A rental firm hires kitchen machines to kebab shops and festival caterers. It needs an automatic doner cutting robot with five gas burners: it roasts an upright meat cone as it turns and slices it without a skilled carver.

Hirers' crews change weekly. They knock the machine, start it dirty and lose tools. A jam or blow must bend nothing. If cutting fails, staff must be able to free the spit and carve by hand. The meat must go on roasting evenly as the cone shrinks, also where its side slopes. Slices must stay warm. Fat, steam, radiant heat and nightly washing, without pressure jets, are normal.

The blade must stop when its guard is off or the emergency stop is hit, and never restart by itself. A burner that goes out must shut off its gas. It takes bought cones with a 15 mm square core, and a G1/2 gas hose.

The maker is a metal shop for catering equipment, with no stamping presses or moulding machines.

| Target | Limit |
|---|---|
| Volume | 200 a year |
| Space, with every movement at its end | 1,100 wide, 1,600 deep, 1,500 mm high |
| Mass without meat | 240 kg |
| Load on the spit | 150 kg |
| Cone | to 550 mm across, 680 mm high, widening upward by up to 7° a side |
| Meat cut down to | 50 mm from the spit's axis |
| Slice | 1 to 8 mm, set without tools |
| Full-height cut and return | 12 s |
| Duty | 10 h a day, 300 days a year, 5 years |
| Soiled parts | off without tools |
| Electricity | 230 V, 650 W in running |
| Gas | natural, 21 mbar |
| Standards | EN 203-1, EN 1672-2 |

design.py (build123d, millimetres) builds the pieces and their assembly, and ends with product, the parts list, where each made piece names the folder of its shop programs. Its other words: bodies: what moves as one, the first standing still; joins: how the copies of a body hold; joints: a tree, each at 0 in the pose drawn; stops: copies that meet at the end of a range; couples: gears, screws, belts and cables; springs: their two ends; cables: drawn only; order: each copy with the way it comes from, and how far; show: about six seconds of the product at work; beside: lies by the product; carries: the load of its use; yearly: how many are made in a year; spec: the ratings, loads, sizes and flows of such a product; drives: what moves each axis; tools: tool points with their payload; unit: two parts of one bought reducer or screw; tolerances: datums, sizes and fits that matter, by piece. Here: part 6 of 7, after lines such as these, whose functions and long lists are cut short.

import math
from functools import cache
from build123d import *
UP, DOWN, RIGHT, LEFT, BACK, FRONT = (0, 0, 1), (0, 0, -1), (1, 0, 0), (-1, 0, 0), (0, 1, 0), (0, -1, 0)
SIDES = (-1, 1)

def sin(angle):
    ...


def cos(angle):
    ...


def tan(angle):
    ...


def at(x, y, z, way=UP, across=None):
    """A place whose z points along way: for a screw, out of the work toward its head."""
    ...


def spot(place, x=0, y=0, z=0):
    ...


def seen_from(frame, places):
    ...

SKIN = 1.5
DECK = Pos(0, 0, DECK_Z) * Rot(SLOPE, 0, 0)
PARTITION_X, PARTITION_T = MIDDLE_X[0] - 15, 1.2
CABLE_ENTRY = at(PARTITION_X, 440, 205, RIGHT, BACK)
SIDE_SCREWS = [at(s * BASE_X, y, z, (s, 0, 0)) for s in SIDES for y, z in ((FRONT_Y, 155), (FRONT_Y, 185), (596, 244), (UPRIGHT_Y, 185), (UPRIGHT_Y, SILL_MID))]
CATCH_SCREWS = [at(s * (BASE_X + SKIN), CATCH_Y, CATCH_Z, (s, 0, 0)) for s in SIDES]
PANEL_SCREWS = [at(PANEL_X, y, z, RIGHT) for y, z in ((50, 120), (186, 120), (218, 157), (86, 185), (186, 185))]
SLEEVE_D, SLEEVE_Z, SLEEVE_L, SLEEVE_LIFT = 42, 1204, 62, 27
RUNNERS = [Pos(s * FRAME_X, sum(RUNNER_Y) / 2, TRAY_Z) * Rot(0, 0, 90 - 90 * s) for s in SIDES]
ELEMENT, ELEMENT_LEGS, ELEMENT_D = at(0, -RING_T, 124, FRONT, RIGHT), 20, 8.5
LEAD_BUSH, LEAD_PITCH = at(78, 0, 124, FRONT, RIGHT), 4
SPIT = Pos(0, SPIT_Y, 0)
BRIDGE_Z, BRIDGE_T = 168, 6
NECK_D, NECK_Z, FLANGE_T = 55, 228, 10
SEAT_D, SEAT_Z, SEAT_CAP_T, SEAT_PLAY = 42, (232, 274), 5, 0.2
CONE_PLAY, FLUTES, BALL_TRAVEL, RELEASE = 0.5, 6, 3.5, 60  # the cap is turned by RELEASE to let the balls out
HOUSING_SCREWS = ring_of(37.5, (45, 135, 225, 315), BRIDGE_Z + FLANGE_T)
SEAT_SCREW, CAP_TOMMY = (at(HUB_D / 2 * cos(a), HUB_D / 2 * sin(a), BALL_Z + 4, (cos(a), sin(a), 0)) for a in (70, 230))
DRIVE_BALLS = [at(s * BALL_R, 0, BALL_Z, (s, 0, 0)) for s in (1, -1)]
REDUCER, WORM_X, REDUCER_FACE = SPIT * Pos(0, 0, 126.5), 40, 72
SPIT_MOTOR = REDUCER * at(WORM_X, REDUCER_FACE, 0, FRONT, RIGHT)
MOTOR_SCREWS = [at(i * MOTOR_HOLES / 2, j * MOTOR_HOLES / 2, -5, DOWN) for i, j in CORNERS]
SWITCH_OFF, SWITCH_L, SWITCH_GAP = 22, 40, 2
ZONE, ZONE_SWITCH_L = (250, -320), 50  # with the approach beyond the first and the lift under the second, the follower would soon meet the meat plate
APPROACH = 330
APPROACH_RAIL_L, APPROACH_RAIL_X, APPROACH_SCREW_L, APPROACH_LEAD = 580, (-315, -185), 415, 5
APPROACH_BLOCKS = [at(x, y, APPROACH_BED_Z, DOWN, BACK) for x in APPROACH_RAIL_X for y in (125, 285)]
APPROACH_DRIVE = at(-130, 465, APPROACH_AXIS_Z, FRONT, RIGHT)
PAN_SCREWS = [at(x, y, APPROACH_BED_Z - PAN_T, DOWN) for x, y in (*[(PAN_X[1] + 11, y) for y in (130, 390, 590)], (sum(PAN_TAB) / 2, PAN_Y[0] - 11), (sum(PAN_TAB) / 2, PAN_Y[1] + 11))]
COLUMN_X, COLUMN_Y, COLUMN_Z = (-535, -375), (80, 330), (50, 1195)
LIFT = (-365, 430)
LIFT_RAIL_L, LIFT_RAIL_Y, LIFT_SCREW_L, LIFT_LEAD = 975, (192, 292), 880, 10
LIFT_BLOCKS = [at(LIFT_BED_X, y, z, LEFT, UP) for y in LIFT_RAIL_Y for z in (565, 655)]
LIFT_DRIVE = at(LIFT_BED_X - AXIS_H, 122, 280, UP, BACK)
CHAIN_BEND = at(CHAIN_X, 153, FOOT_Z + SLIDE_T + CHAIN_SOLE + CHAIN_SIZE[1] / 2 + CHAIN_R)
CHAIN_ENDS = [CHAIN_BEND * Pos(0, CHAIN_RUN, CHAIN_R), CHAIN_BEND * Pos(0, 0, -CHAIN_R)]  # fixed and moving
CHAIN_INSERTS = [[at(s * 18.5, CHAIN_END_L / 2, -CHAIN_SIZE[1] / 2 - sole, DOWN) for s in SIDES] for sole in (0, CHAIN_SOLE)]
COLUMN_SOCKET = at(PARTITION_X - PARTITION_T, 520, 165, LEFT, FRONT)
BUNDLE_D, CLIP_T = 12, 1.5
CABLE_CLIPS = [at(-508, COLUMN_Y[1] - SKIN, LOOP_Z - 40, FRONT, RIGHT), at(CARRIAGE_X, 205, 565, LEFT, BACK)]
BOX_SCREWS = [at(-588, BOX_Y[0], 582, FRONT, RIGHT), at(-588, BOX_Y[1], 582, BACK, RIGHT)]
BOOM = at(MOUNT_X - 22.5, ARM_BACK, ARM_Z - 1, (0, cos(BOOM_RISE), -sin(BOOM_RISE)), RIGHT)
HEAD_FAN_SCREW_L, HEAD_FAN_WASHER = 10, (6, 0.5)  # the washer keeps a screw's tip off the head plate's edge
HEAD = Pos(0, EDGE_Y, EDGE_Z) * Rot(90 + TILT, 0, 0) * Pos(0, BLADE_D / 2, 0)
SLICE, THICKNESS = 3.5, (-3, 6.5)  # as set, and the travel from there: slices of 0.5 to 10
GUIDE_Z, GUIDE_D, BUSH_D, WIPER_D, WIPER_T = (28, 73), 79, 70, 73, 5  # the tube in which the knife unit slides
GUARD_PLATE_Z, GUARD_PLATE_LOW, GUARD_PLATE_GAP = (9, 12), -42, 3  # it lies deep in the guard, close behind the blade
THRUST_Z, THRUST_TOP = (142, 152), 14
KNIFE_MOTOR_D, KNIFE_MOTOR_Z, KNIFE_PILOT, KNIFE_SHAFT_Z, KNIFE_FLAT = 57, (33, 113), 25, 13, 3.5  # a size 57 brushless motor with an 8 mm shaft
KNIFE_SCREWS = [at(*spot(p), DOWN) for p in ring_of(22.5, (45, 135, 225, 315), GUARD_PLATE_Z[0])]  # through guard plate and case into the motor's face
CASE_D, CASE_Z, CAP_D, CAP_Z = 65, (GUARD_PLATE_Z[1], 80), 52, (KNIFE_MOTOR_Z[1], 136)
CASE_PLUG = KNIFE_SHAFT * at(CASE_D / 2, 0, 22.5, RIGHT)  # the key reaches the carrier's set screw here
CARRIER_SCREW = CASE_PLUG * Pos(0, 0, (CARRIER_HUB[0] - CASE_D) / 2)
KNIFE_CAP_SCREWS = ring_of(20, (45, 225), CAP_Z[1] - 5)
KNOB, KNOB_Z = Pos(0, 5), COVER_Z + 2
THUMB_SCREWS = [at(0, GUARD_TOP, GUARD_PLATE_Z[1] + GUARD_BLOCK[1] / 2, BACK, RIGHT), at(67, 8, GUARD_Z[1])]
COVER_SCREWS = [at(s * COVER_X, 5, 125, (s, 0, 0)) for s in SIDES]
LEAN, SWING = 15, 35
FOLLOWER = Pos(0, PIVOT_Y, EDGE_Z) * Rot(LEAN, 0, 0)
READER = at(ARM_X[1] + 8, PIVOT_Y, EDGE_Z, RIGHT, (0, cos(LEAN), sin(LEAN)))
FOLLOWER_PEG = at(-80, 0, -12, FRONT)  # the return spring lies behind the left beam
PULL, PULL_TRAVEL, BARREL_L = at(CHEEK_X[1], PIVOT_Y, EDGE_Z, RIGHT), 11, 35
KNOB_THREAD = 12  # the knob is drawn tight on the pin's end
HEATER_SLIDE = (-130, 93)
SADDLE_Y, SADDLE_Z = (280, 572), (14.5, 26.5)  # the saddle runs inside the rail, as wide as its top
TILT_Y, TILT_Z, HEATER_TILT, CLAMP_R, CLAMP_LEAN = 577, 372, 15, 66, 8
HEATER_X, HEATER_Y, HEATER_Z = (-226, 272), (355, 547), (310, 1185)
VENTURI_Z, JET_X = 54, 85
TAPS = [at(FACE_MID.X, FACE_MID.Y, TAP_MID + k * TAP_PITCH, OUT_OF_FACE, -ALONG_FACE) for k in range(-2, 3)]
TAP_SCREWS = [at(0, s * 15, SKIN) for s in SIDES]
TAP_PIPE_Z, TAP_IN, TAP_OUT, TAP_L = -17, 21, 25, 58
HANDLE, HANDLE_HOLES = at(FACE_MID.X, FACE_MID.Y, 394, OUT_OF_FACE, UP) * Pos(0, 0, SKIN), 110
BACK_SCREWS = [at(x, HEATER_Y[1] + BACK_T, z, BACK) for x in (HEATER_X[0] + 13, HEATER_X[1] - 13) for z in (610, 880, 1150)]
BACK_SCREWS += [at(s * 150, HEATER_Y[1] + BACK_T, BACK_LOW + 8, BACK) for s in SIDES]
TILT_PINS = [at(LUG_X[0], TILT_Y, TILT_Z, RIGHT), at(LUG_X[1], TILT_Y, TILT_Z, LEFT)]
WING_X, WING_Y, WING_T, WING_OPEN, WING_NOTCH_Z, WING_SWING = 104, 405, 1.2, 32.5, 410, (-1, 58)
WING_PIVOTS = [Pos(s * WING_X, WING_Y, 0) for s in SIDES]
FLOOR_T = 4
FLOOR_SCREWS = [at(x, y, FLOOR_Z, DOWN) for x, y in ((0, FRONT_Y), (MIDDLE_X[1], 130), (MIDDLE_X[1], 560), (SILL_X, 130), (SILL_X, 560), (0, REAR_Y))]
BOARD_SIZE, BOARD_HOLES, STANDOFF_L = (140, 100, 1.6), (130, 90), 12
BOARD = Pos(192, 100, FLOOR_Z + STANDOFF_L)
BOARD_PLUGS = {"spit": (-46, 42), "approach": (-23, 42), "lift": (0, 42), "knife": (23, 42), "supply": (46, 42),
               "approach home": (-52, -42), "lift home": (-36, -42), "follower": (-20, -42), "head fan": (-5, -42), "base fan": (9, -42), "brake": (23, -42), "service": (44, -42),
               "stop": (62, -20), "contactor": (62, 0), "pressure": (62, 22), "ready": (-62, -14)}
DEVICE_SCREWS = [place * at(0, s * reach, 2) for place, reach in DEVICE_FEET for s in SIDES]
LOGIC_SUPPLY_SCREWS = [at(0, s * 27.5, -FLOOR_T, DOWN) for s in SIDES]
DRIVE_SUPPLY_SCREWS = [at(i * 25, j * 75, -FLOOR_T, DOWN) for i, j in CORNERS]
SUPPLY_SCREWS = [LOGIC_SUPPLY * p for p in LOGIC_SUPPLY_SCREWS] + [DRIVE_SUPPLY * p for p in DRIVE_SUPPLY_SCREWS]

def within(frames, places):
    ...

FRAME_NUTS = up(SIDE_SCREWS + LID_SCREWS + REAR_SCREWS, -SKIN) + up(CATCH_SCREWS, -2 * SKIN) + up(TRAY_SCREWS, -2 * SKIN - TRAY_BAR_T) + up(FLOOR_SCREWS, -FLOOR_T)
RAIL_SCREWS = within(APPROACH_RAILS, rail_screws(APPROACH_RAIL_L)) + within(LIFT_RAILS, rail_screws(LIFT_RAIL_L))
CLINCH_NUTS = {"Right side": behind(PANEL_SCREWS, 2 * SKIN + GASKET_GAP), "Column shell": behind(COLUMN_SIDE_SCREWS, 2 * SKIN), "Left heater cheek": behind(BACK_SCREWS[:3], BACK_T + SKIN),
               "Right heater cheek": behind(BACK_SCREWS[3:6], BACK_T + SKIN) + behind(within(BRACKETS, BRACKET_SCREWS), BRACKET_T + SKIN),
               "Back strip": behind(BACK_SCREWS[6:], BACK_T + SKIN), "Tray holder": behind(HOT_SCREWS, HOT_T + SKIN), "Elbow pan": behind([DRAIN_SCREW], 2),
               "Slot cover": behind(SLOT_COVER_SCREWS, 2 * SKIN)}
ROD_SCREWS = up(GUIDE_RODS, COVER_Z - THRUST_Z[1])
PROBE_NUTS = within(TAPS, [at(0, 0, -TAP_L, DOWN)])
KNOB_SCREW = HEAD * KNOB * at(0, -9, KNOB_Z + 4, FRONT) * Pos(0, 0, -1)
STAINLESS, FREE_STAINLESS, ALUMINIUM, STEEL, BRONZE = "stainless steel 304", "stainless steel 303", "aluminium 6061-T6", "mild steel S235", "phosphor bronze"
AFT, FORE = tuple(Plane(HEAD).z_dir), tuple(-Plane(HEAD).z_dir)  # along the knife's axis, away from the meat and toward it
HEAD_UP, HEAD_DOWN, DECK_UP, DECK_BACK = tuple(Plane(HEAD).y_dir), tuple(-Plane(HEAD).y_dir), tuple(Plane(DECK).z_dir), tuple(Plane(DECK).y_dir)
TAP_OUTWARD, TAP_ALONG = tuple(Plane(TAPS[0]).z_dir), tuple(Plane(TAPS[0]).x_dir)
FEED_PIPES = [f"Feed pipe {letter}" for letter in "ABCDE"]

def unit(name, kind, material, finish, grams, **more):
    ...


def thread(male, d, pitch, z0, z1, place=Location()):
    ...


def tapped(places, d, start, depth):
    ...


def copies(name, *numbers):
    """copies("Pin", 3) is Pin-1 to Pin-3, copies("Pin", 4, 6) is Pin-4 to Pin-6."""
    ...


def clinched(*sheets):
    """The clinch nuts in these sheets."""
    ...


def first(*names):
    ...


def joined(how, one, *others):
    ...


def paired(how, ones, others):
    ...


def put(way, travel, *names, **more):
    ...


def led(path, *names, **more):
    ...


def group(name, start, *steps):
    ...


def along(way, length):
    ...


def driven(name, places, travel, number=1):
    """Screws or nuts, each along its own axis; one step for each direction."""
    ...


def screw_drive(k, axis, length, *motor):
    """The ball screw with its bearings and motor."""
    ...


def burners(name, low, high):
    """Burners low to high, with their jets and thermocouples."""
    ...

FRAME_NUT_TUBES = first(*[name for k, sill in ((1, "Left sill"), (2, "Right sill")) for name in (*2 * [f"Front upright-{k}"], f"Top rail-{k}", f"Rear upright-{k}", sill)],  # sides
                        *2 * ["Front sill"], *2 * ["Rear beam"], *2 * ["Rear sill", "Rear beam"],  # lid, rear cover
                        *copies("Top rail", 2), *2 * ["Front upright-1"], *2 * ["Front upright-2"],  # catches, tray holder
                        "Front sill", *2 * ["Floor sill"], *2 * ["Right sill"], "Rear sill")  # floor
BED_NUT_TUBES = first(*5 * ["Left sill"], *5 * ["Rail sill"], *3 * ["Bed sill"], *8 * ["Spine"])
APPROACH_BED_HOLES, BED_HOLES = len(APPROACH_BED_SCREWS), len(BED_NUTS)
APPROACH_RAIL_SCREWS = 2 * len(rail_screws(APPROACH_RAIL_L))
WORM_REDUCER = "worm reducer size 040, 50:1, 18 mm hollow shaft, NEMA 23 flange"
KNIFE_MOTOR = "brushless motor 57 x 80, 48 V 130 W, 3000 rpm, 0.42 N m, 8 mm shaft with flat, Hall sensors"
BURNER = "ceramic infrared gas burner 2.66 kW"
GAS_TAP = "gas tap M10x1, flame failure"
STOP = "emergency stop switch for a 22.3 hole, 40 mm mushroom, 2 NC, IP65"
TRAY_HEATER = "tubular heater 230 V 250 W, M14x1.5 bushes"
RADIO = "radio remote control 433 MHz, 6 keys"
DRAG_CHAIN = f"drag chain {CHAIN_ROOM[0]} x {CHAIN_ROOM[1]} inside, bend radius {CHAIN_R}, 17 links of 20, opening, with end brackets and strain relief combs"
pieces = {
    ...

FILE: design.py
    **unit("Reducer case", WORM_REDUCER, "aluminium A380", "#3c62a0 paint", 1400,
           threads=tapped(seen_from(REDUCER, within([SPIT], HOUSING_SCREWS)), 6, FLANGE_T + BRIDGE_T, 12) + tapped(seen_from(REDUCER, within([SPIT_MOTOR], MOTOR_SCREWS)), 5, 5, 13)),
    **unit("Reducer wheel", WORM_REDUCER, BRONZE, "bronze", 650),
    **unit("Reducer worm", WORM_REDUCER, "case-hardening steel 16MnCr5", "steel", 250),
    **unit("Knife stator", KNIFE_MOTOR, "steel", "black paint", 720,
           threads=tapped(KNIFE_SCREWS, 4, KNIFE_MOTOR_Z[0] - GUARD_PLATE_Z[0], 13) + tapped(KNIFE_CAP_SCREWS, 4, KNIFE_CAP_SCREWS[0].position.Z - CAP_Z[0], 9)),
    **unit("Knife rotor", KNIFE_MOTOR, "steel", "steel", 210),
    **unit("Home switch", "inductive proximity switch M8x1, 3 mm on any metal, 24 V, NPN", "brass C360", "nickel", 12, threads=[thread(True, 8, 1, 0, SWITCH_L)]),
    **unit("Zone switch", "inductive proximity switch M8x1 x 50, 3 mm on any metal, 24 V, PNP, normally closed", "brass C360", "nickel", 15, threads=[thread(True, 8, 1, 0, ZONE_SWITCH_L)]),
    **unit("Angle sensor", "magnetic angle sensor 18 x 8, 5 V, analogue, potted", "PA6", "black plastic", 4),
    **unit("Head fan screw", "socket cap screw M3x10 with captive small washer, ISO 10644, A2", STAINLESS, "stainless steel", 0.9,
           threads=[thread(True, 3, 0.5, -1, HEAD_FAN_WASHER[1] - HEAD_FAN_SCREW_L)]),
    **unit("Head fan", "axial fan 30 x 30 x 7, 24 V 1 W", "PBT-GF30", "black plastic", 6),
    **unit("Base fan", "axial fan 80 x 80 x 25, 24 V 2 W", "PBT-GF30", "black plastic", 80),
    **unit("Head filter", "open-cell filter foam 55 x 55 x 15", "foam", "grey plastic", 1),
    **unit("Filter pad", "open-cell filter foam 148 x 115 x 40", "foam", "grey plastic", 18),
    **unit("Remote", RADIO, "ABS", "#dfe6f2 plastic", 40),
    **unit("Remote key", RADIO, "silicone", "#2c2f86 plastic", 0.1),
    **unit("Ball knob", "ball knob DIN 319 C25, M6", "bakelite", "black plastic", 10, threads=[thread(False, 6, 1, 0, KNOB_THREAD)]),
    **unit("Clamp lever", "adjustable clamping lever M8 x 20, lever 80 mm, zinc", "zinc", "black paint", 110, threads=[thread(True, 8, 1.25, 0, -20)]),
    **unit("Wing spring", "disc spring DIN 2093 A, 12.5 x 6.2 x 0.7, 660 N, stainless", "stainless spring steel 301", "stainless steel", 0.5),
    **unit("Wing nut", "all-metal lock nut ISO 7042 M6, 10 x 6", STAINLESS, "stainless steel", 2.5, threads=[thread(False, 6, 1, 0, 6)]),
    **unit("Handle", "bridge handle 110, M6", "bakelite", "black plastic", 60, threads=tapped([at(s * HANDLE_HOLES / 2, 0, 0, DOWN) for s in SIDES], 6, 0, 12)),
    **unit("Element terminal", TRAY_HEATER, "ceramic", "white paint", 2),
    **unit("Tray element", TRAY_HEATER, STAINLESS, "blackened steel", 330,
           threads=[thread(True, 14, 1.5, 0, -15, Pos(s * ELEMENT_LEGS, 0)) for s in SIDES]),
    **unit("Burner box", BURNER, "stainless steel 430", "stainless steel", 620,
           threads=[thread(False, 6, 0.75, 0, -8, at(104, 0, 7.5, RIGHT)), thread(False, 10, 1, 0, -8, at(JET_X, 0, VENTURI_Z, RIGHT))]),
    **unit("Burner plaque", BURNER, "ceramic", "#ffe9a0 paint", 190),
    **unit("Burner mesh", BURNER, "stainless steel 316", "#f58a3c paint", 35),
    **unit("Thermocouple", "flame thermocouple M6x0.75, 600 mm lead", "copper", "copper", 5, threads=[thread(True, 6, 0.75, 0, -8)]),
    **unit("Thermocouple nut", "thermocouple union nut M8x1", "brass C360", "brass", 4, threads=[thread(True, 8, 1, 0, -7)]),
    **unit("Tap body", GAS_TAP, "brass CW617N", "brass", 130,
           threads=[thread(True, 10, 1, 17, TAP_OUT, at(0, 0, TAP_PIPE_Z, RIGHT)), thread(True, 10, 1, 8 - TAP_IN, -TAP_IN, at(0, 0, TAP_PIPE_Z, RIGHT)),
                    thread(False, 8, 1, -TAP_L, 8 - TAP_L), *tapped(TAP_SCREWS, 4, SKIN, 5)]),
    **unit("Tap plug", GAS_TAP, "brass CW617N", "brass", 16),
    **unit("Gas knob", "gas tap knob 57, for a 6 x 4.6 flat spindle", "PA6-GF30", "black plastic", 50),
    **unit("Jet holder", "jet holder M10x1, M6x0.75", "brass C360", "brass", 14, threads=[thread(True, 10, 1, 8, 16), thread(True, 10, 1, 0, -8), thread(False, 6, 0.75, -8, -2)]),
    **unit("Jet", "gas jet M6x0.75, 1.2 mm", "brass C360", "brass", 2, threads=[thread(True, 6, 0.75, -8, -3)]),
    **unit("Pipe nut", "compression nut M10x1 with olive for 6 mm pipe", "brass C360", "brass", 8, threads=[thread(False, 10, 1, -7, 0)]),
    **unit("Stepper driver", "closed-loop stepper driver 48 V, 6 A peak, with ready contact", ALUMINIUM, "black paint", 280),
    **unit("Knife driver", "brushless motor driver 48 V, 15 A peak, Hall inputs, brakes when not enabled", ALUMINIUM, "black paint", 220),
    **unit("Contactor", "contactor 2 poles, 230 V 25 A, coil 24 V, with NC mirror contact", "PA6 V0", "light grey plastic", 200),
    **unit("Safety relay", "safety relay 24 V 2 W, two channels, monitored manual reset, 2 NO contacts of 6 A, PL e", "PA6 V0", "#e8d21c plastic", 180),
    **unit("Power relay", "undervoltage relay 48 V DC, drops under 40 V, contact 2 A", "PA6 V0", "light grey plastic", 70),
    **unit("Mains filter", "mains filter 250 V 6 A", "steel DC01", "zinc steel", 130),
    **unit("Terminal block", "mains terminal block 4 ways, with fuse T 6.3 A", "PA6 V0", "light grey plastic", 70),
    **unit("Logic supply", "enclosed power supply 24 V 50 W", ALUMINIUM, "aluminium", 230, threads=tapped(LOGIC_SUPPLY_SCREWS, 4, FLOOR_T, 5)),
    **unit("Drive supply", "enclosed power supply 48 V 600 W", ALUMINIUM, "aluminium", 950, threads=tapped(DRIVE_SUPPLY_SCREWS, 4, FLOOR_T, 5)),
    **unit("Thermostat", "potted snap-disc thermostat in a bracket, IP65, 75 C, opens when hot, 10 A", "bakelite", "black plastic", 6),
    **unit("Thermal cut-out", "potted snap-disc thermal cut-out in a bracket, IP65, 120 C, reset by hand, 10 A", "bakelite", "black plastic", 6),
    **unit("Aerial", "puck aerial 433 MHz, 46 x 15, M12x1 stud", "ABS", "black plastic", 25, threads=[thread(True, 12, 1, 0, -12)]),
    **unit("Aerial nut", "panel nut M12x1", "brass C360", "nickel", 3, threads=[thread(False, 12, 1, 0, 4)]),
    **unit("Drag chain", DRAG_CHAIN, "PA6-GF30", "black plastic", 170, threads=tapped(within([CHAIN_BEND.inverse() * CHAIN_ENDS[0]], CHAIN_INSERTS[0]), 4, 0, 8)),
    **unit("Chain end", DRAG_CHAIN, "PA6-GF30", "black plastic", 12, threads=tapped(within([CHAIN_BEND.inverse() * CHAIN_ENDS[1]], CHAIN_INSERTS[1]), 4, 0, 8)),
    **unit("Column socket", "keyed hybrid panel socket M40x1.5, 8 poles of 20 A and 32 signal poles, IP67", "zinc", "nickel", 120, threads=[thread(True, 40, 1.5, -PARTITION_T, 14)]),
    **unit("Column socket nut", "panel nut M40x1.5", "brass C360", "nickel", 25, threads=[thread(False, 40, 1.5, 0, 5)]),
    **unit("Column plug", "keyed angled hybrid plug M40x1.5, 8 poles of 20 A and 32 signal poles, IP67", "zinc", "nickel", 190, threads=[thread(False, 40, 1.5, 6, 14)]),
    **unit("Head cable clip", f"rubber-lined P-clip {BUNDLE_D} x 12, M5", STAINLESS, "stainless steel", 5),
    **unit("Tie mount", "cable tie mount 10 x 10 with M3 insert", "PA6", "black plastic", 1.2, threads=[thread(False, 3, 0.5, 0, 6)]),
    **unit("Earth tag", "ring terminal M4, 1.5 mm2", "copper", "tin", 1),
    **unit("Legend plate", "legend plate 32 x 58 for a 22 mm emergency stop, self-adhesive", "PC", "#e8d21c plastic", 1.4),
    **unit("Reset button", "flush push button M12x0.75, 1 NO, 24 V 2 A, IP67", STAINLESS, "stainless steel", 8, threads=[thread(True, 12, 0.75, 0, -12)]),
    **unit("Reset nut", "panel nut M12x0.75", "brass C360", "nickel", 1, threads=[thread(False, 12, 0.75, 0, 2)]),
    **unit("Stop body", STOP, "PA6", "black plastic", 15, threads=[thread(True, 22, 1, 0, -13)]),
    **unit("Stop head", STOP, "PA6", "#e02828 plastic", 12),
    **unit("Stop contacts", STOP, "PA6", "black plastic", 35),
    **unit("Stop nut", "panel nut M22x1", "PA6", "black plastic", 2, threads=[thread(False, 22, 1, 0, 5)]),
    **unit("Main switch", "sealed rocker switch 21 x 15 with boot and panel gasket, IP65, 2 poles, 250 V 10 A", "PA6", "black plastic", 6),
    **unit("Pressure pot", "potentiometer 24 mm, 10 k, bush M10x0.75, with shaft and panel seals, IP65", "steel DC01", "zinc steel", 18, threads=[thread(True, 10, 0.75, -SKIN, 6)]),
    **unit("Pot nut", "panel nut M10x0.75", "brass C360", "nickel", 1, threads=[thread(False, 10, 0.75, 0, 2)]),
    **unit("Pot knob", "control knob 28, for a 6 mm shaft", ALUMINIUM, "aluminium", 16),
    **unit("Gland nut", "gland lock nut M16x1.5", "PA6", "black plastic", 2, threads=[thread(False, 16, 1.5, 0, 5)]),
    **unit("Service socket", "circular panel connector GX16, 4 pins, with gasket", "zinc", "nickel", 12, threads=[thread(True, 16, 1, 0, -12), thread(True, 16, 1, 2, 7)]),
    **unit("Socket cap", "sealing screw cap for a GX16 connector", "zinc", "nickel", 7, threads=[thread(False, 16, 1, 2.5, 7)]),
    **unit("Socket nut", "panel nut M16x1", "brass C360", "nickel", 3, threads=[thread(False, 16, 1, 0, 3)]),
    **unit("Plug", "mains plug CEE 7/7, 250 V 16 A", "PVC", "black plastic", 45),
}

bodies = {
    "base": [],
    "holder sleeve": first("Holder sleeve", "Holder bush"),
    "tray": first("Tray", "Left tray side", "Right tray side", "Strainer"),
    "spit": first("Spit shaft", "Taper cone", "Spit inner ring", "Spit circlip", "Spit key", "Centre ball", "Slinger", "Slinger seal", "Reducer wheel"),
    "seat cap": first("Seat cap", "Seat screw"),
    **{f"drive ball {k}": [f"Drive ball-{k}"] for k in (1, 2)},
    "skewer": first("Spit cone", "Spit foot", "Meat plate", "Spit bar", "Spit tip"),
    "spit rotor": first("Motor rotor-2", "Reducer worm"),
    "approach screw": first("Approach ball screw", "Bearing spacer", "Bearing nut", "Approach coupling", "Motor rotor", "Tail inner ring", "Tail circlip") + copies("Thrust inner ring", 2),
    "column": first("Foot plate", "Approach ball nut", "Approach nut plate", "Spine flange", "Spine", "Spine top", "Lift bed", "Column shell", "Lower column side",
                    "Upper column side", "Column cap", "Column band", "Lift motor stator", "Lift brake", "Chain end", "Head cable clip-1", "Clip screw-1", "Clip nut")
    + [f"{name}-2" for name in ("Drive block", "Bearing retainer", "Tail block", "Tail outer ring", "Home switch", "Switch nut", "Zone switch", "Zone nut")]
    + copies("Rail block", 4) + copies("Block screw", 16) + copies("Nut screw", 4) + copies("Link screw", 2) + copies("Flange dowel", 2) + copies("Flange screw", 4)
    + copies("Bed screw", APPROACH_BED_HOLES + 1, BED_HOLES) + copies("Bed nut", APPROACH_BED_HOLES + 1, BED_HOLES) + copies("Buffer post", 3, 4) + copies("Chain end screw", 2)
    + copies("Lift rail", 2) + copies("Rail screw", APPROACH_RAIL_SCREWS + 1, len(RAIL_SCREWS)) + copies("Drive screw", 5, 8)
    + copies("Thrust outer ring", 3, 4) + copies("Retainer screw", 5, 8) + copies("Motor screw", 5, 8) + copies("Tail screw", 3, 4) + copies("Buffer", 3, 4)
    + copies("Buffer screw", 3, 4) + copies("Shell screw", 3) + copies("Column screw", 14) + clinched("Column shell", "Slot cover") + copies("Cap screw", 4) + copies("Band screw", 2)
    + copies("Bed shim", APPROACH_BED_HOLES + 1, BED_HOLES) + copies("Datum pin", 4, 6) + first("Slot cover", "Cable duct") + copies("Duct screw", 2),
    "lift screw": first("Lift ball screw", "Lift coupling", "Lift motor rotor") + [f"{name}-2" for name in ("Bearing spacer", "Bearing nut", "Tail inner ring", "Tail circlip")]
    + copies("Thrust inner ring", 3, 4),
    "arm": first("Carriage plate", "Lift ball nut", "Lift nut plate", "Arm mount", "Carriage box", "Boom", "Cross arm", "Elbow pan", "Elbow cover", "Remote holder", "Remote",
                 "Left beam", "Right beam", "Head filter", "Air grille", "Cable bush", "Head fan", "Pedestal", "Head plate", "Thrust plate", "Motor cover", "Guide tube", "Guide bush",
                 "Thickness washer", "Left cheek", "Right cheek", "Side guard", "Stop pin", "Spring seat", "Spring guide", "Return spring", "Reader housing", "Reader screw",
                 "Angle sensor", "Pull barrel", "Pull spring", "Head cable clip-2", "Clip screw-2", "Arm socket", "Arm plug", "Socket tab", "Knife socket",
                 "Knife socket nut", "Knife plug", "Knife wiper", "Reader seal", "Drain screw", *clinched("Elbow pan"), "Boom cap", "Beam grommet")
    + copies("Boom gusset", 2) + copies("Elbow knee", 2) + copies("Rail block", 5, 8) + copies("Block screw", 17, 32) + copies("Nut screw", 5, 8) + copies("Link screw", 3, 4) + copies("Arm spacer", 4) + copies("Mount screw", 8)
    + copies("Box lug", 2) + copies("Box screw", 2) + copies("Elbow screw", 2) + copies("Elbow nut", 2) + copies("Remote key", 6) + copies("Head fan screw", 2) + copies("Cover screw", 4)
    + copies("Arm socket screw", 4) + copies("Guide rod", 2) + copies("Reader outer ring", 2),
    "thickness knob": first("Thickness screw", "Thickness clip", "Thickness knob", "Knob screw"),
    "knife unit": first("Knife case", "Case plug", "Knife cap", "End stop screw", "Knife seal", "Knife stator", "Guard plate", "Deflector", "Guard switch", "Guard switch nut",
                        "Guard", "Guard lug", "Sensor lug", "Guard magnet")
    + copies("Knife motor screw", 4) + copies("Knife cap screw", 2) + copies("Guard block", 2) + copies("Thumb screw", 2),
    "knife": first("Knife rotor", "Blade carrier", "Carrier screw", "Blade", "Blade screw") + copies("Blade pin", 2),
    "follower": first("Follower", "Left ear", "Right ear", "Spring peg", "Reader shaft", "Reader magnet", "Reader clip") + copies("Reader inner ring", 2),
    "pull pin": first("Pull pin", "Ball knob"),
    "heater carriage": first("Saddle", "Saddle post", "Cross beam", "Left end plate", "Right end plate", "Clamp lever", "Fixed seat", "Balance peg", "Balance spring")
    + [copy for name in ("Drag plunger", "Drag nose", "Tilt pin", "Tilt washer", "Clamp washer") for copy in copies(name, 2)] + copies("Slide pad", 4),
    "heater": first("Left heater cheek", "Right heater cheek", "Burner panel", "Heater back", "Handle", "Manifold", "Manifold cap", "Inlet nipple", *FEED_PIPES,
                    "Heater lug", "Balance lug", "Moving seat", "Balance peg-2") + copies("Bracket screw", 4) + copies("Pipe nut", 15)
    + [copy for name in ("Heater plate", "Manifold bracket", "Wing pin", "Wing clip", "Handle screw") for copy in copies(name, 2)]
    + [copy for name in ("Burner box", "Burner mesh", "Thermocouple", "Thermocouple nut", "Tap socket", "Tap body", "Jet holder", "Jet") for copy in copies(name, 5)]
    + [copy for name in ("Burner plaque", "Burner screw", "Tap screw") for copy in copies(name, 10)] + copies("Wing washer", 4) + copies("Back screw", len(BACK_SCREWS))
    + first("Back strip") + clinched("Left heater cheek", "Right heater cheek", "Back strip"),
    "left wing": first("Left wing", "Wing nut", "Wing screw", "Wing spring"),
    "right wing": first("Right wing", "Wing nut-2", "Wing screw-2", "Wing spring-2"),
    **{f"tap {k}": [f"Tap plug-{k}", f"Gas knob-{k}"] for k in range(1, 6)},
}

joins = [
    *joined("weld", "Front sill", "Left sill", "Right sill", "Rail sill", "Bed sill", "Floor sill"),
    *joined("weld", "Rear sill", "Left sill", "Right sill", "Rail sill", "Bed sill", "Floor sill", "Post", "Corner post", "Foot boss-4"),
    *joined("weld", "Left sill", "Foot lug", "Front upright-1", "Rear upright-1"),
    *joined("weld", "Foot lug", "Foot boss-1"),
    *joined("weld", "Right sill", "Foot boss-2", "Foot boss-3", "Front upright-2", "Rear upright-2"),
    *joined("weld", "Top rail-1", "Front upright-1", "Rear upright-1", *copies("Front rail", 2)),
    *joined("weld", "Top rail-2", "Front upright-2", "Rear upright-2", *copies("Front rail", 2)),
    *joined("weld", "Bed sill", "Partition"),
    *joined("snap", "Partition", "Partition grommet"),
    *joined("weld", "Rear beam", "Post", "Corner post"),
    *joined("weld", "Post", "Rear upright-1", "Brace"),
    *joined("weld", "Corner post", "Rear upright-2"),
    *joined("weld", "Top run", "Brace", "Top arm"),
    *joined("weld", "Top arm", "Top arm cap"),
    *joined("weld", "Spit bridge", "Bed sill", "Floor sill"),
    *joined("weld", "Rail sill", "Cable post"),
    *paired("crimp", FRAME_NUT_TUBES, copies("Frame nut", len(FRAME_NUTS))),
    *paired("crimp", BED_NUT_TUBES, copies("Bed nut", BED_HOLES)),
    *joined("crimp", "Top arm", *copies("Holder nut", 3)),
    *joined("crimp", "Rear beam", *copies("Rail nut", 2)),
    *joined("crimp", "Cross arm", *copies("Elbow nut", 2)),
    *joined("weld", "Holder plate", "Holder pin"),
    *joined("press", "Holder sleeve", "Holder bush"),
    *[press for sheet in CLINCH_NUTS for press in joined("press", sheet, *clinched(sheet))],
    *joined("press", "Hot plate", *copies("Thermostat stud", 4)),
    *joined("press", "Floor", *copies("Standoff", 4)),
    *paired("press", first("Floor", "Spit bridge", "Lid", "Control panel"), copies("Earth stud", 4)),
    *joined("rests", "Filter pad", "Filter holder"),
    *joined("weld", "Lid", "Deck collar", "Drip edge"),
    *joined("glue", "Lid", *copies("Side seal", 2), "Hot plate seal"),
    *joined("weld", "Deck", "Deck kerb"),
    *joined("weld", "Rear cover", "Vent hood"),
    *joined("weld", "Tray", "Left tray side", "Right tray side"),
    *joined("rests", "Deck", "Lid"),
    *joined("weld", "Tray holder", *copies("Tray runner", 2)),
    *joined("rests", "Strainer", "Tray"),
    *joined("press", "Spit housing", "Spit seal", "Taper cup", "Spit outer ring"),
    *joined("press", "Spit shaft", "Taper cone", "Spit inner ring"),
    *joined("glue", "Spit shaft", "Centre ball"),  # food-grade retaining compound, which also fills its pocket
    *joined("press", "Slinger seal", "Spit shaft", "Slinger"),
    *joined("press", "Spit foot", "Spit cone"),
    *joined("weld", "Meat plate", "Spit foot", "Spit bar"),
    *joined("weld", "Spit bar", "Spit tip"),
    *joined("clamp", "Approach coupling", "Approach ball screw", "Motor rotor-1"),
    *joined("clamp", "Lift coupling", "Lift ball screw", "Lift motor rotor"),
    *joined("press", "Approach ball screw", "Tail inner ring-1"),
    *joined("press", "Lift ball screw", "Tail inner ring-2"),
    *paired("press", copies("Buffer post", 4), copies("Buffer", 4)),
    *joined("press", "Foot plate", *copies("Flange dowel", 2)),
    *joined("press", "Approach bed", *copies("Datum pin", 3)),
    *joined("press", "Lift bed", *copies("Datum pin", 4, 6)),
    *joined("weld", "Spine", "Spine flange", "Spine top"),
    *joined("weld", "Arm mount", "Boom", "Boom cap", *copies("Boom gusset", 2), *copies("Box lug", 2)),
    *joined("weld", "Boom", "Boom cap", *copies("Boom gusset", 2), *copies("Elbow knee", 2), "Elbow pan"),
    *joined("weld", "Boom cap", *copies("Boom gusset", 2)),
    *joined("weld", "Cross arm", "Boom", *copies("Elbow knee", 2), "Elbow pan", "Left beam", "Left cheek"),
    *joined("weld", "Elbow cover", "Remote holder"),
    *joined("rests", "Remote", "Remote holder"),
    *joined("press", "Left beam", "Head filter", "Air grille"),
    *joined("snap", "Pedestal", "Cable bush"),
    *joined("snap", "Left beam", "Beam grommet"),
    *joined("weld", "Pedestal", "Left beam", "Right beam", "Head plate", "Thrust plate", "Socket tab"),
    *joined("weld", "Head plate", "Guide tube"),
    *joined("press", "Guide tube", "Guide bush", "Knife wiper"),
    *joined("weld", "Right cheek", "Right beam", "Side guard", "Pull barrel"),
    *joined("weld", "Left beam", "Spring seat"),
    *joined("weld", "Guard", "Guard lug", "Sensor lug"),
    *joined("glue", "Sensor lug", "Guard magnet"),
    *joined("weld", "Guard plate", "Deflector", *copies("Guard block", 2)),
    *joined("press", "Knife case", "Knife seal"),
    *joined("glue", "Knife case", "Case plug"),  # thread sealant
    *joined("glue", "Knife cap", "End stop screw"),  # thread locker
    *joined("press", "Blade carrier", *copies("Blade pin", 2)),
    *joined("weld", "Follower", "Left ear", "Right ear"),
    *joined("press", "Follower", "Spring peg"),
    *joined("press", "Spring seat", "Spring guide"),
    *joined("press", "Left cheek", "Stop pin"),
    *joined("press", "Reader housing", *copies("Reader outer ring", 2), "Reader seal"),
    *joined("glue", "Reader housing", "Angle sensor"),
    *joined("press", "Reader shaft", *copies("Reader inner ring", 2)),
    *joined("glue", "Reader shaft", "Reader magnet"),
    *joined("weld", "Heater rail", "Rail floor", "Rail plate", "Rail collar"),
    *joined("weld", "Rail floor", "Rail collar", *copies("Rail foot", 2), *copies("Nose foot", 2)),
    *joined("press", "Saddle", *copies("Slide pad", 4)),
    *joined("glue", "Saddle", *copies("Drag plunger", 2)),  # thread locker
    *joined("weld", "Fixed seat", "Left end plate", "Balance peg-1"),
    *joined("weld", "Moving seat", "Balance lug", "Balance peg-2"),
    *joined("weld", "Saddle post", "Saddle", "Cross beam"),
    *joined("weld", "Cross beam", "Left end plate", "Right end plate"),
    *paired("glue", first("Left end plate", "Right end plate"), copies("Tilt pin", 2)),  # thread locker
    *[weld for k in (1, 2) for weld in joined("weld", f"Heater plate-{k}", "Left heater cheek", "Right heater cheek")],
    *joined("weld", "Heater plate-1", "Burner panel"),
    *joined("weld", "Back strip", "Heater plate-1", "Left heater cheek", "Right heater cheek"),
    *joined("weld", "Left heater cheek", "Balance lug"),
    *joined("weld", "Right heater cheek", "Heater lug"),
    *paired("weld", first("Left wing", "Right wing"), copies("Wing nut", 2)),
    *joined("weld", "Manifold", "Manifold cap", "Inlet nipple", *copies("Tap socket", 5), *copies("Manifold bracket", 2)),
    *paired("press", copies("Tap plug", 5), copies("Gas knob", 5)),
    *paired("crimp", 2 * first(*FEED_PIPES) + copies("Tap socket", 5), copies("Pipe nut", 15)),
    *joined("snap", "Control panel", "Main switch"),
    *joined("glue", "Control panel", "Legend plate"),
    *joined("press", "Pressure pot", "Pot knob"),
]


def joint(name, kind, on, moves, place, axis, span=None, **more):
    return {"name": name, "type": kind, "on": on, "moves": moves, "at": place, "axis": axis, **({"range": span} if span else {}), **more}


def stops(name, span, *pairs):
    return [{"joint": name, "at": end, "between": first(*pair)} for end, pair in zip(span, pairs)]


joints = [
    joint("spit", "hinge", "base", "spit", spot(SPIT, z=NECK_Z), UP),
    joint("spit rotor", "hinge", "base", "spit rotor", spot(SPIT_MOTOR), FRONT),
    joint("seat cap", "hinge", "spit", "seat cap", spot(SPIT, z=SEAT_Z[1]), UP, holds_by=first("Seat screw", "Spit shaft")),
    *[joint(f"drive ball {k}", "slide", "spit", f"drive ball {k}", spot(SPIT * ball), way, (0, BALL_TRAVEL), after={"seat cap": RELEASE}, holds_by="load")
      for k, ball, way in zip((1, 2), DRIVE_BALLS, (RIGHT, LEFT))],
    joint("hand carving", "hinge", "spit", "skewer", spot(SPIT, z=SEAT_Z[1]), UP, after={"seat cap": RELEASE, "drive ball 1": BALL_TRAVEL, "drive ball 2": BALL_TRAVEL}, lifts_off=True),
    # The two zone switches keep the follower off the meat plate, which it would meet with the lift low and the column far in
    joint("approach", "slide", "base", "column", spot(APPROACH_BLOCKS[0]), BACK, (0, APPROACH)),
    joint("approach rotor", "hinge", "base", "approach screw", spot(APPROACH_DRIVE), FRONT),
    joint("lift", "slide", "column", "arm", spot(LIFT_BLOCKS[0]), UP, LIFT),
    joint("lift rotor", "hinge", "column", "lift screw", spot(LIFT_DRIVE), UP),
    joint("thickness", "slide", "arm", "knife unit", spot(HEAD, z=sum(GUIDE_Z) / 2), FORE, THICKNESS),
    joint("thickness knob", "hinge", "arm", "thickness knob", spot(HEAD * KNOB, z=THRUST_Z[0]), AFT, [360 * end for end in THICKNESS], holds_by=first("Thickness washer", "Thickness screw")),
    joint("knife", "hinge", "knife unit", "knife", spot(HEAD, z=KNIFE_MOTOR_Z[0]), FORE),
    joint("follower", "hinge", "arm", "follower", spot(FOLLOWER), LEFT, (0, SWING)),
    joint("pull pin", "slide", "arm", "pull pin", spot(PULL), RIGHT, (0, PULL_TRAVEL)),
    joint("holder", "slide", "base", "holder sleeve", spot(SPIT, z=SLEEVE_Z), UP, (0, SLEEVE_LIFT), holds_by="hand"),
    joint("tray", "slide", "base", "tray", spot(RUNNERS[0]), FRONT, (0, 200), comes_out=True, lifts_off=True),
    joint("heater slide", "slide", "base", "heater carriage", spot(DECK, 0, sum(SADDLE_Y) / 2, SADDLE_Z[0]), DECK_BACK, HEATER_SLIDE, holds_by=first("Drag nose", "Heater rail")),
    joint("heater tilt", "hinge", "heater carriage", "heater", spot(TILT_PINS[0]), LEFT, (0, HEATER_TILT), holds_by=first("Clamp lever", "Heater lug")),

    joint("left wing", "hinge", "heater", "left wing", spot(WING_PIVOTS[0], z=HEATER_Z[0]), UP, WING_SWING, holds_by=first("Wing spring-1", "Wing washer-3")),
    joint("right wing", "hinge", "heater", "right wing", spot(WING_PIVOTS[1], z=HEATER_Z[0]), DOWN, WING_SWING, holds_by=first("Wing spring-2", "Wing washer-4")),
    *[joint(f"tap {k}", "hinge", "heater", f"tap {k}", spot(tap), TAP_OUTWARD, (0, 210), holds_by=[f"Tap plug-{k}", f"Tap body-{k}"]) for k, tap in enumerate(TAPS, 1)],
]

order = [
    {"put": ["Left sill-1"]},
    put(BACK, 40, "Rear sill"),
    put(UP, 40, "Front sill"),
    put(UP, 70, "Rail sill", "Bed sill", "Floor sill"),
    put(UP, 20, "Cable post"),
    put(UP, 60, "Partition"),
    put(RIGHT, 40, "Right sill"),
    put(LEFT, 20, "Foot lug"),
    put(DOWN, 30, *copies("Foot boss", 4)),
    put(UP, 40, *copies("Front upright", 2), *copies("Rear upright", 2)),
    put(UP, 200, "Post", "Corner post"),
    put(BACK, 80, "Rear beam"),
    put(UP, 40, *copies("Top rail", 2)),
    put(UP, 40, *copies("Front rail", 2)),
    put(UP, 100, "Spit bridge"),
    put(UP, 60, "Brace"),
    put(FRONT, 60, "Top run"),
    put(RIGHT, 80, "Top arm"),
    put(RIGHT, 20, "Top arm cap"),
    *driven("Frame nut", FRAME_NUTS, 20),
    put(DOWN, 20, *copies("Bed nut", APPROACH_BED_HOLES)),
    put(UP, 20, *copies("Holder nut", 3)),
    put(FRONT, 20, *copies("Rail nut", 2)),
    put(DOWN, 20, "Earth stud-2"),
    put(RIGHT, 10, "Partition grommet"),
    put(RIGHT, 30, "Column socket"),
    put(LEFT, 30, "Column socket nut"),

    group("spit bearing", ["Spit shaft"],
          put(DOWN, 220, "Spit seal"),
          put(DOWN, 220, "Taper cone", "Taper cup"),
          put(DOWN, 220, "Spit housing"),
          put(DOWN, 100, "Spit inner ring", "Spit outer ring"),
          put(DOWN, 100, "Spit circlip"),
          put(RIGHT, 20, "Spit key"),
          put(UP, 50, "Centre ball", "Slinger seal")),
    put(UP, 200, "@spit bearing"),
    group("spit gear", ["Reducer case", "Reducer wheel", "Reducer worm"],
          put(BACK, 40, "Motor stator-2", "Motor rotor-2"),
          put(BACK, 130, *copies("Motor screw", 9, 12))),
    put(DOWN, 120, "@spit gear"),
    put(UP, 40, *copies("Housing screw", 4)),

    screw_drive(1, "Approach", APPROACH_SCREW_L + 60, "Motor stator", "Motor rotor"),
    group("approach axis", ["Approach bed"],
          put(DOWN, 20, *copies("Datum pin", 3)),
          put(DOWN, 30, *copies("Approach rail", 2)),
          put(DOWN, 40, *copies("Rail screw", APPROACH_RAIL_SCREWS)),
          put(FRONT, 300, "Rail block-2", "Rail block-4"),
          put(FRONT, 150, "Rail block-1", "Rail block-3"),
          put(UP, 60, "Zone switch-1"),
          put(UP, 20, "Zone nut-1"),
          put(UP, 80, "@Approach drive"),
          put(DOWN, 30, *copies("Drive screw", 4), *copies("Tail screw", 2))),
    put(DOWN, 20, *copies("Bed shim", APPROACH_BED_HOLES)),
    led([(0, 5, 0), (0, 0, -120)], "@approach axis"),
    put(DOWN, 40, *copies("Bed screw", APPROACH_BED_HOLES)),
    group("column foot", ["Foot plate"], put(UP, 30, *copies("Flange dowel", 2), "Cable duct"), put(UP, 20, *copies("Duct screw", 2))),
    put(DOWN, 40, "@column foot"),
    put(DOWN, 30, *copies("Block screw", 16)),
    put(FRONT, 40, *copies("Link screw", 2)),
    put(DOWN, 50, *copies("Buffer post", 2)),
    put(DOWN, 50, *copies("Buffer", 2)),
    put(DOWN, 60, *copies("Buffer screw", 2)),
    led([(0, 0, 25), (0, 115, 0), (0, 0, 200)], "Drag chain", "Chain end"),
    put(DOWN, 30, *copies("Chain screw", 2), *copies("Chain end screw", 2)),
    put(LEFT, 30, "Column plug"),
    put(DOWN, 60, "Axis pan"),
    put(DOWN, 20, *copies("Pan screw", len(PAN_SCREWS))),

    screw_drive(2, "Lift", LIFT_SCREW_L, "Lift motor stator", "Lift motor rotor", "Lift brake"),
    group("lift axis", ["Lift bed"],
          put(LEFT, 20, *copies("Datum pin", 4, 6)),
          put(LEFT, 30, *copies("Lift rail", 2)),
          put(LEFT, 40, *copies("Rail screw", APPROACH_RAIL_SCREWS + 1, len(RAIL_SCREWS))),
          put(UP, 700, "Rail block-5", "Rail block-7"),
          put(UP, 700, "Rail block-6", "Rail block-8"),
          put(RIGHT, 60, "Zone switch-2"),
          put(RIGHT, 20, "Zone nut-2"),
          put(LEFT, 80, "@Lift drive"),
          put(RIGHT, 30, *copies("Drive screw", 5, 8), *copies("Tail screw", 3, 4)),
          put(LEFT, 40, "Carriage plate"),
          put(LEFT, 30, *copies("Block screw", 17, 32), "Head cable clip-2"),
          put(LEFT, 20, "Clip screw-2"),
          put(UP, 40, *copies("Link screw", 3, 4)),
          put(LEFT, 50, *copies("Buffer post", 3, 4)),
          put(LEFT, 50, *copies("Buffer", 3, 4)),
          put(LEFT, 60, *copies("Buffer screw", 3, 4))),
    group("column", ["Spine"],
          put(DOWN, 30, "Spine flange"),
          put(UP, 30, "Spine top"),
          put(LEFT, 20, *copies("Bed nut", APPROACH_BED_HOLES + 1, BED_HOLES)),
          put(LEFT, 20, *copies("Bed shim", APPROACH_BED_HOLES + 1, BED_HOLES)),
          put(LEFT, 120, "@lift axis"),
          put(LEFT, 80, *copies("Bed screw", APPROACH_BED_HOLES + 1, BED_HOLES))),
    put(UP, 40, "@column"),
    put(DOWN, 40, *copies("Flange screw", 4)),
    group("shell", ["Column shell"], put(RIGHT, 10, *clinched("Column shell"))),
    put(UP, COLUMN_Z[1], "@shell"),
    put(BACK, 20, *copies("Shell screw", 3), "Clip screw-1"),
    led([(0, -40, 0), (-40, 0, 0)], "Head cable clip-1"),
    led([(0, -32, 0), (-40, 0, 0)], "Clip nut"),
    group("lower side", ["Slot cover"], put(RIGHT, 15, *clinched("Slot cover")), put(LEFT, 10, "Lower column side"), put(LEFT, 20, "Column screw-13")),
    put(LEFT, 20, "@lower side"),
    put(LEFT, 20, "Upper column side"),
    put(LEFT, 20, *copies("Column screw", 12), "Column screw-14"),
    put(UP, 30, "Column cap"),
    put(UP, 20, *copies("Cap screw", 4)),
    put(LEFT, 180, "Column band"),
    put(LEFT, 20, *copies("Band screw", 2)),

    put(UP, 20, "Earth tag-2"),
    put(UP, 20, "Earth nut-2"),
    group("lid", ["Lid"],
          put(DECK_UP, 30, "Deck collar"),
          put(FRONT, 20, "Drip edge"),
          put(DECK_UP, 20, "Earth stud-3"),
          put(along(DECK_UP, -1), 20, "Earth tag-3"),
          put(along(DECK_UP, -1), 20, "Earth nut-3"),
          put(LEFT, 10, "Side seal-1"),
          put(RIGHT, 10, "Side seal-2")),
    put(UP, 220, "@lid"),
    put(FRONT, 20, *copies("Lid screw", 4), "Lead gland", "Hot plate seal"),
    led([(0, 31, 0), (-LEAD_BUSH.position.X, 0, 0), (0, 0, -150)], "Lead gland nut"),
    put(FRONT, 10, *copies("Element seal", 2)),
    put(FRONT, 40, "Tray element", *copies("Element terminal", 2)),
    led([(0, 31, 0), (0, 0, -150)], *copies("Element nut", 2)),
    group("electrics", ["Floor"],
          put(DOWN, 20, "Earth stud", "Aerial", *copies("Standoff", 4)),
          put(UP, 20, "Earth tag"),
          put(UP, 20, "Earth nut", "Aerial nut"),
          put(UP, 20, "Controller board", *copies("Stepper driver", 3), "Knife driver", "Contactor", "Power relay", "Safety relay", "Mains filter", "Terminal block",
              "Logic supply", "Drive supply", "Base fan"),
          put(UP, 40, *copies("Board screw", 4), *copies("Device screw", len(DEVICE_SCREWS)), *copies("Fan screw", 4)),
          put(DOWN, 20, *copies("Supply screw", len(SUPPLY_SCREWS)))),
    put(DOWN, 150, "@electrics"),
    put(DOWN, 20, *copies("Floor screw", len(FLOOR_SCREWS))),
    group("air filter", ["Filter holder"], put(UP, 40, "Filter pad")),
    put(DOWN, 20, "@air filter"),
    put(DOWN, 20, *copies("Filter screw", 2)),
    group("feet", [*copies("Foot pad", 4), *copies("Foot stud", 4)], put(UP, 60, *copies("Foot nut", 4))),
    put(DOWN, 40, "@feet"),
    group("rear", ["Rear cover"], put(BACK, 30, "Vent hood", "Gland", "Service socket"), put(FRONT, 20, "Gland nut", "Socket nut"), put(BACK, 20, "Socket cap")),
    put(BACK, 80, "@rear"),
    put(BACK, 20, *copies("Rear screw", 4)),
    put(BACK, 40, "Plug"),
    group("right side", ["Right side"], put(LEFT, 10, *clinched("Right side"))),
    put(RIGHT, 20, "@right side"),
    led([(-5, 0, 0), (0, 0, 300)], "Left side"),
    *driven("Side screw", SIDE_SCREWS, 20),
    group("controls", ["Control panel"],
          put(RIGHT, 20, "Earth stud-4"),
          put(LEFT, 20, "Earth tag-4"),
          put(LEFT, 20, "Earth nut-4"),
          put(LEFT, 20, "Tie mount"),
          put(RIGHT, 20, "Tie screw"),
          put(RIGHT, 40, "Legend plate", "Reset button"),
          put(LEFT, 30, "Reset nut"),
          put(RIGHT, 30, "Stop body", "Stop head"),
          put(LEFT, 20, "Stop nut"),
          put(LEFT, 20, "Stop contacts"),
          put(RIGHT, 30, "Main switch"),
          put(LEFT, 30, "Pressure pot"),
          put(RIGHT, 30, "Pot nut"),
          put(RIGHT, 30, "Pot knob")),
    put(RIGHT, 10, "Panel gasket"),
    put(RIGHT, 60, "@controls"),
    put(RIGHT, 40, *copies("Panel screw", len(PANEL_SCREWS))),
    put(UP, 50, "Slinger"),
    *driven("Drive ball", DRIVE_BALLS, 14),
    put(UP, 40, "Seat cap"),
    *driven("Seat screw", [SEAT_SCREW], 12),
    put(LEFT, 20, "Left catch"),
    put(RIGHT, 20, "Right catch"),
    *driven("Catch screw", CATCH_SCREWS, 20),

    group("guard plate", ["Guard plate"], put(AFT, 20, *copies("Guard block", 2)), put(HEAD_DOWN, 20, "Deflector"), put(AFT, 20, "Guard switch"), put(AFT, 50, "Guard switch nut")),
    group("carrier", ["Blade carrier"], put(FORE, 10, *copies("Blade pin", 2))),
    group("knife unit", ["Knife case"],
          put(FORE, 20, "Knife seal"),
          put(AFT, 80, "Knife stator", "Knife rotor"),
          put(FORE, 50, "@guard plate"),
          put(FORE, 40, *copies("Knife motor screw", 4)),
          put(AFT, 20, "Knife cap"),
          put(AFT, 40, *copies("Knife cap screw", 2)),
          put(FORE, 40, "@carrier"),
          *driven("Carrier screw", [HEAD * CARRIER_SCREW], 40),
          *driven("Case plug", [HEAD * CASE_PLUG], 20)),
    group("reader", ["Reader shaft"],
          *[put(LEFT, 30, f"Reader inner ring-{k}", f"Reader outer ring-{k}") for k in (2, 1)],
          *driven("Reader clip", [READER * at(0, 0, 0, BACK)], 15),
          put(LEFT, 10, "Reader magnet"),
          put(LEFT, 50, "Reader housing"),
          put(RIGHT, 20, "Reader seal"),
          put(LEFT, 20, "Angle sensor")),
    group("follower", ["Follower"], put(LEFT, 10, "Left ear"), put(RIGHT, 10, "Right ear"), *driven("Spring peg", [FOLLOWER * FOLLOWER_PEG], 20)),
    group("guard", ["Guard"], put(AFT, 30, "Guard lug", "Sensor lug"), put(AFT, 10, "Guard magnet")),
    group("elbow", ["Elbow cover"], put(FRONT, 20, "Remote holder"), put(UP, 90, "Remote", *copies("Remote key", 6))),
    group("elbow pan", ["Elbow pan"], put(UP, 10, *clinched("Elbow pan")), put(DOWN, 10, "Drain screw")),
    group("arm", ["Cross arm"],
          put(BACK, 40, "Boom"),
          *driven("Boom cap", [BOOM], 20),
          put(LEFT, 60, *copies("Boom gusset", 2)),
          put(RIGHT, 20, *copies("Elbow knee", 2)),
          put(RIGHT, 20, "Arm mount"),
          put(LEFT, 20, *copies("Box lug", 2)),
          put(DOWN, 90, "@elbow pan"),
          put(FRONT, 20, "Left beam"),
          put(RIGHT, 20, "Left cheek"),
          put(RIGHT, 20, "Pedestal"),
          put(HEAD_UP, 100, "Head plate"),
          put(FORE, 40, "Guide tube"),
          put(AFT, 20, "Thrust plate"),
          put(HEAD_UP, 30, "Socket tab"),
          put(RIGHT, 20, "Right beam"),
          put(RIGHT, 20, "Right cheek"),
          put(RIGHT, 20, "Side guard", "Pull barrel"),
          put(BACK, 20, "Spring seat"),
          put(UP, 20, *copies("Elbow nut", 2)),
          put(LEFT, 200, "Head fan"),
          put(LEFT, 200, *copies("Head fan screw", 2)),
          put(LEFT, 40, "Head filter"),
          put(LEFT, 40, "Air grille"),
          put(UP, 10, "Beam grommet"),
          led([(8, 0, 0), along(AFT, 30), along(HEAD_UP, 150)], "Cable bush"),
          put(BACK, 20, "Spring guide"),
          put(RIGHT, 20, "Stop pin"),
          put(RIGHT, 50, "@reader"),
          put(DOWN, 20, "Reader screw"),
          put(LEFT, 60, "Pull spring"),
          put(LEFT, 80, "Pull pin"),
          put(RIGHT, 20, "Ball knob"),
          led([(4.5, 0, 0), (0, 60, -40)], "@follower", aside={name: (PULL_TRAVEL, 0, 0) for name in first("Pull pin", "Ball knob")}),
          put(DOWN, 30, "Return spring"),
          put(FORE, 50, "Guide bush"),
          put(FORE, 20, "Knife wiper"),
          put(FORE, 140, "@knife unit"),
          put(AFT, 70, *copies("Guide rod", 2), "End stop screw"),
          put(AFT, 50, "Thickness washer"),
          put(AFT, 70, "Thickness screw"),
          put(HEAD_UP, 30, "Thickness clip"),
          led([along(HEAD_UP, -18), along(FORE, 22), along(HEAD_UP, 70)], "Knife socket"),
          put(HEAD_UP, 30, "Knife socket nut"),
          put(HEAD_UP, 30, "Knife plug"),
          put(AFT, 170, "Motor cover"),
          *driven("Cover screw", within([HEAD], COVER_SCREWS + ROD_SCREWS), 12),
          put(AFT, 20, "Thickness knob"),
          *driven("Knob screw", [KNOB_SCREW], 10),
          put(FORE, 20, "Blade"),
          put(FORE, 20, "Blade screw"),
          put(HEAD_UP, 120, "@guard"),
          *driven("Thumb screw", within([HEAD], THUMB_SCREWS), 16),
          put(FRONT, 100, "@elbow"),
          put(UP, 20, *copies("Elbow screw", 2)),
          put(LEFT, 30, "Arm socket"),
          put(LEFT, 30, *copies("Arm socket screw", 4)),
          put(LEFT, 40, "Arm plug")),
    put(LEFT, 50, *copies("Arm spacer", 4)),
    put(LEFT, 60, "@arm"),
    put(LEFT, 70, *copies("Mount screw", 8)),
    put(LEFT, 90, "Carriage box"),
    *driven("Box screw", BOX_SCREWS, 14),

    group("heater carriage", ["Saddle"],
          put(DECK_UP, 20, "Saddle post"),
          put(DECK_BACK, 20, "Cross beam"),
          put(LEFT, 20, "Left end plate"),
          put(RIGHT, 20, "Right end plate"),
          put(LEFT, 20, "Fixed seat"),
          put(BACK, 20, "Balance peg-1"),
          put(along(DECK_UP, -1), 20, *copies("Slide pad", 4), *copies("Drag plunger", 2), *copies("Drag nose", 2))),
    group("heater rail", ["Heater rail"],
          put(along(DECK_UP, -1), 20, "Rail collar"),
          put(along(DECK_UP, -1), 20, "Rail floor"),
          put(along(DECK_UP, -1), 20, *copies("Rail foot", 2), *copies("Nose foot", 2)),
          put(BACK, 20, "Rail plate"),
          put(DECK_BACK, 400, "@heater carriage")),
    put(UP, 130, "@heater rail"),
    put(FRONT, 30, *copies("Rail bolt", 2)),
    group("gas train", ["Manifold"],
          put(UP, 20, "Manifold cap"),
          put(BACK, 20, "Inlet nipple"),
          put(LEFT, 20, *copies("Manifold bracket", 2)),
          put(TAP_ALONG, 20, *copies("Tap socket", 5)),
          put(TAP_ALONG, 20, *copies("Pipe nut", 11, 15)),
          put(TAP_ALONG, 20, *copies("Tap body", 5), *copies("Tap plug", 5)),
          put(TAP_ALONG, 20, *copies("Pipe nut", 5)),
          put(TAP_ALONG, 20, *FEED_PIPES),
          put(LEFT, 20, *copies("Pipe nut", 6, 10))),
    *burners("lowest burner", 1, 1),
    *burners("upper burners", 2, 5),
    group("back strip", ["Back strip"], put(FRONT, 10, *clinched("Back strip"))),
    group("left heater cheek", ["Left heater cheek"], put(FRONT, 10, *clinched("Left heater cheek"))),
    group("right heater cheek", ["Right heater cheek"], put(FRONT, 10, *clinched("Right heater cheek"))),
    group("left wing", ["Left wing"], put(UP, 20, "Wing nut-1")),
    group("right wing", ["Right wing"], put(UP, 20, "Wing nut-2")),
    group("heater", ["Heater plate-1"],
          put(UP, 20, "@left heater cheek"),
          put(UP, 20, "@right heater cheek"),
          put(UP, 900, "Burner panel"),
          put(BACK, 20, "@back strip"),
          put(BACK, 100, "Heater lug", "Balance lug"),
          put(LEFT, 20, "Moving seat"),
          put(FRONT, 20, "Balance peg-2"),
          put(UP, 20, "Heater plate-2"),
          put(FRONT, 40, *copies("Wing washer", 2)),
          put(FRONT, 120, "@left wing"),
          put(FRONT, 120, "@right wing"),
          put(UP, 20, *copies("Wing pin", 2)),
          *[led([(-s * 20, 0, 0), (0, -40, 0)], f"Wing clip-{k}") for k, s in enumerate(SIDES, 1)],
          put(DOWN, 20, *copies("Wing washer", 3, 4)),
          put(DOWN, 20, *copies("Wing spring", 2)),
          put(DOWN, 20, *copies("Wing screw", 2)),
          put(TAP_OUTWARD, 20, "Handle"),
          led([along(TAP_OUTWARD, -60), (0, 0, 70), (0, 160, 0)], *copies("Handle screw", 2)),
          led([along(TAP_OUTWARD, -28), (0, 160, 0)], "@gas train"),
          put(TAP_OUTWARD, 20, *copies("Tap screw", 10)),
          put(BACK, 20, *copies("Bracket screw", 4)),
          put(TAP_OUTWARD, 30, *copies("Gas knob", 5)),
          *driven("Thermocouple nut", PROBE_NUTS, 14),
          led([(-60, 0, 0), (0, 50, 0), (0, 0, 45), (0, 120, 0)], "@lowest burner"),
          led([(-60, 0, 0), (0, 160, 0)], "@upper burners"),
          put(BACK, 20, *copies("Burner screw", 10))),
    put(UP, 150, "@heater"),
    put(BACK, 60, *copies("Tilt washer", 2), *copies("Clamp washer", 2)),
    *driven("Tilt pin", TILT_PINS, 24),
    put(UP, 60, "Balance spring"),  # with the heater tipped back beyond its range, before the clamp goes in
    put(LEFT, 30, "Clamp lever"),
    led([(0, 10, 0), (0, 0, 165), (0, 100, 0)], "Heater back"),
    put(BACK, 20, *copies("Back screw", len(BACK_SCREWS))),

    group("spit", ["Spit foot"], put(UP, 30, "Meat plate"), put(UP, 30, "Spit bar"), put(UP, 30, "Spit tip"), put(DOWN, 45, "Spit cone")),
    put(UP, 40, "@spit"),
    group("top holder", ["Holder sleeve"], put(DOWN, 110, "Holder pin"), put(UP, 20, "Holder plate"), put(DOWN, 30, "Holder bush")),
    put(UP, 100, "@top holder"),
    put(UP, 20, *copies("Holder screw", 3)),
    group("tray holder", ["Tray holder"], put(UP, 60, *copies("Tray runner", 2)), put(DOWN, 10, *clinched("Tray holder"))),
    put(DOWN, 200, "@tray holder"),
    led([(0, -25, 0), (0, 0, 140)], *copies("Tray bar", 2)),
    led([(0, -25, 0), (0, 0, 120)], *copies("Tray screw", 4)),
    group("hot plate", ["Hot plate"], put(UP, 20, *copies("Thermostat stud", 4)), put(DOWN, 30, "Thermostat", "Thermal cut-out"), put(DOWN, 20, *copies("Thermostat nut", 4))),
    led([(0, -15, 0), (0, 0, 160)], "@hot plate"),
    put(UP, 20, *copies("Hot plate screw", 4)),
    group("deck", ["Deck"], put(DECK_UP, 20, "Deck kerb")),
    put(along(DECK_BACK, -1), 600, "@deck"),
    group("tray", ["Tray"], put(LEFT, 20, "Left tray side"), put(RIGHT, 20, "Right tray side")),
    put(FRONT, 340, "@tray"),
    led([(0, 0, 1), (0, -20, 20), (0, 0, 80)], "Strainer"),
]


def run(body, d, *corners):
    """A cable's way on one body, with its bends."""
    points = [Vector(corner) for corner in corners]
    ways = [(b - a).normalized() for a, b in zip(points, points[1:])]
    through = [(points[0], ways[0])]
    for point, before, after in zip(points[1:], ways, ways[1:]):
        reach = 3.2 * d * tan(before.get_angle(after) / 2)
        through += [(point - before * reach, before), (point + after * reach, after)]
    return [[body, tuple(point), tuple(way)] for point, way in through + [(points[-1], ways[-1])]]


def cable(d, finish, *runs):
    return {"d": d, "finish": finish + " plastic", "through": [point for body, *corners in runs for point in run(body, d, *corners)]}


def over(start, end, height):
    """Up from one terminal, across, and down onto the other."""
    return "base", start, (*start[:2], height), (*end[:2], height), end


def board_plug(name):
    return spot(BOARD, *BOARD_PLUGS[name], BOARD_SIZE[2])


def in_clip(k, across, out, along):
    """A point of a cable, from the middle of a clip's eye."""
    r = BUNDLE_D / 2 + 2
    return spot(CABLE_CLIPS[k], across - r - 6, along, r + out)


def entry(lane):
    """Through the partition's grommet."""
    return [spot(CABLE_ENTRY, 7.5 * cos(45 * lane), 7.5 * sin(45 * lane), z) for z in (35, -35)]


LANES = [(9.5, 0), (1.5, 0)] + [(across, layer) for across in (-5, -8.5, -12) for layer in SIDES]  # in the drag chain: the two motor cables, then the thin leads in two layers


def to_socket(start, lane, height):
    """From a driver or the board to the back of the column's socket."""
    across, layer = LANES[lane]
    return "base", start, (*start[:2], height), (60, 300 + 8 * lane, height), *[spot(COLUMN_SOCKET, -across, 4 * layer, -PARTITION_T - z) for z in (60, 6)]
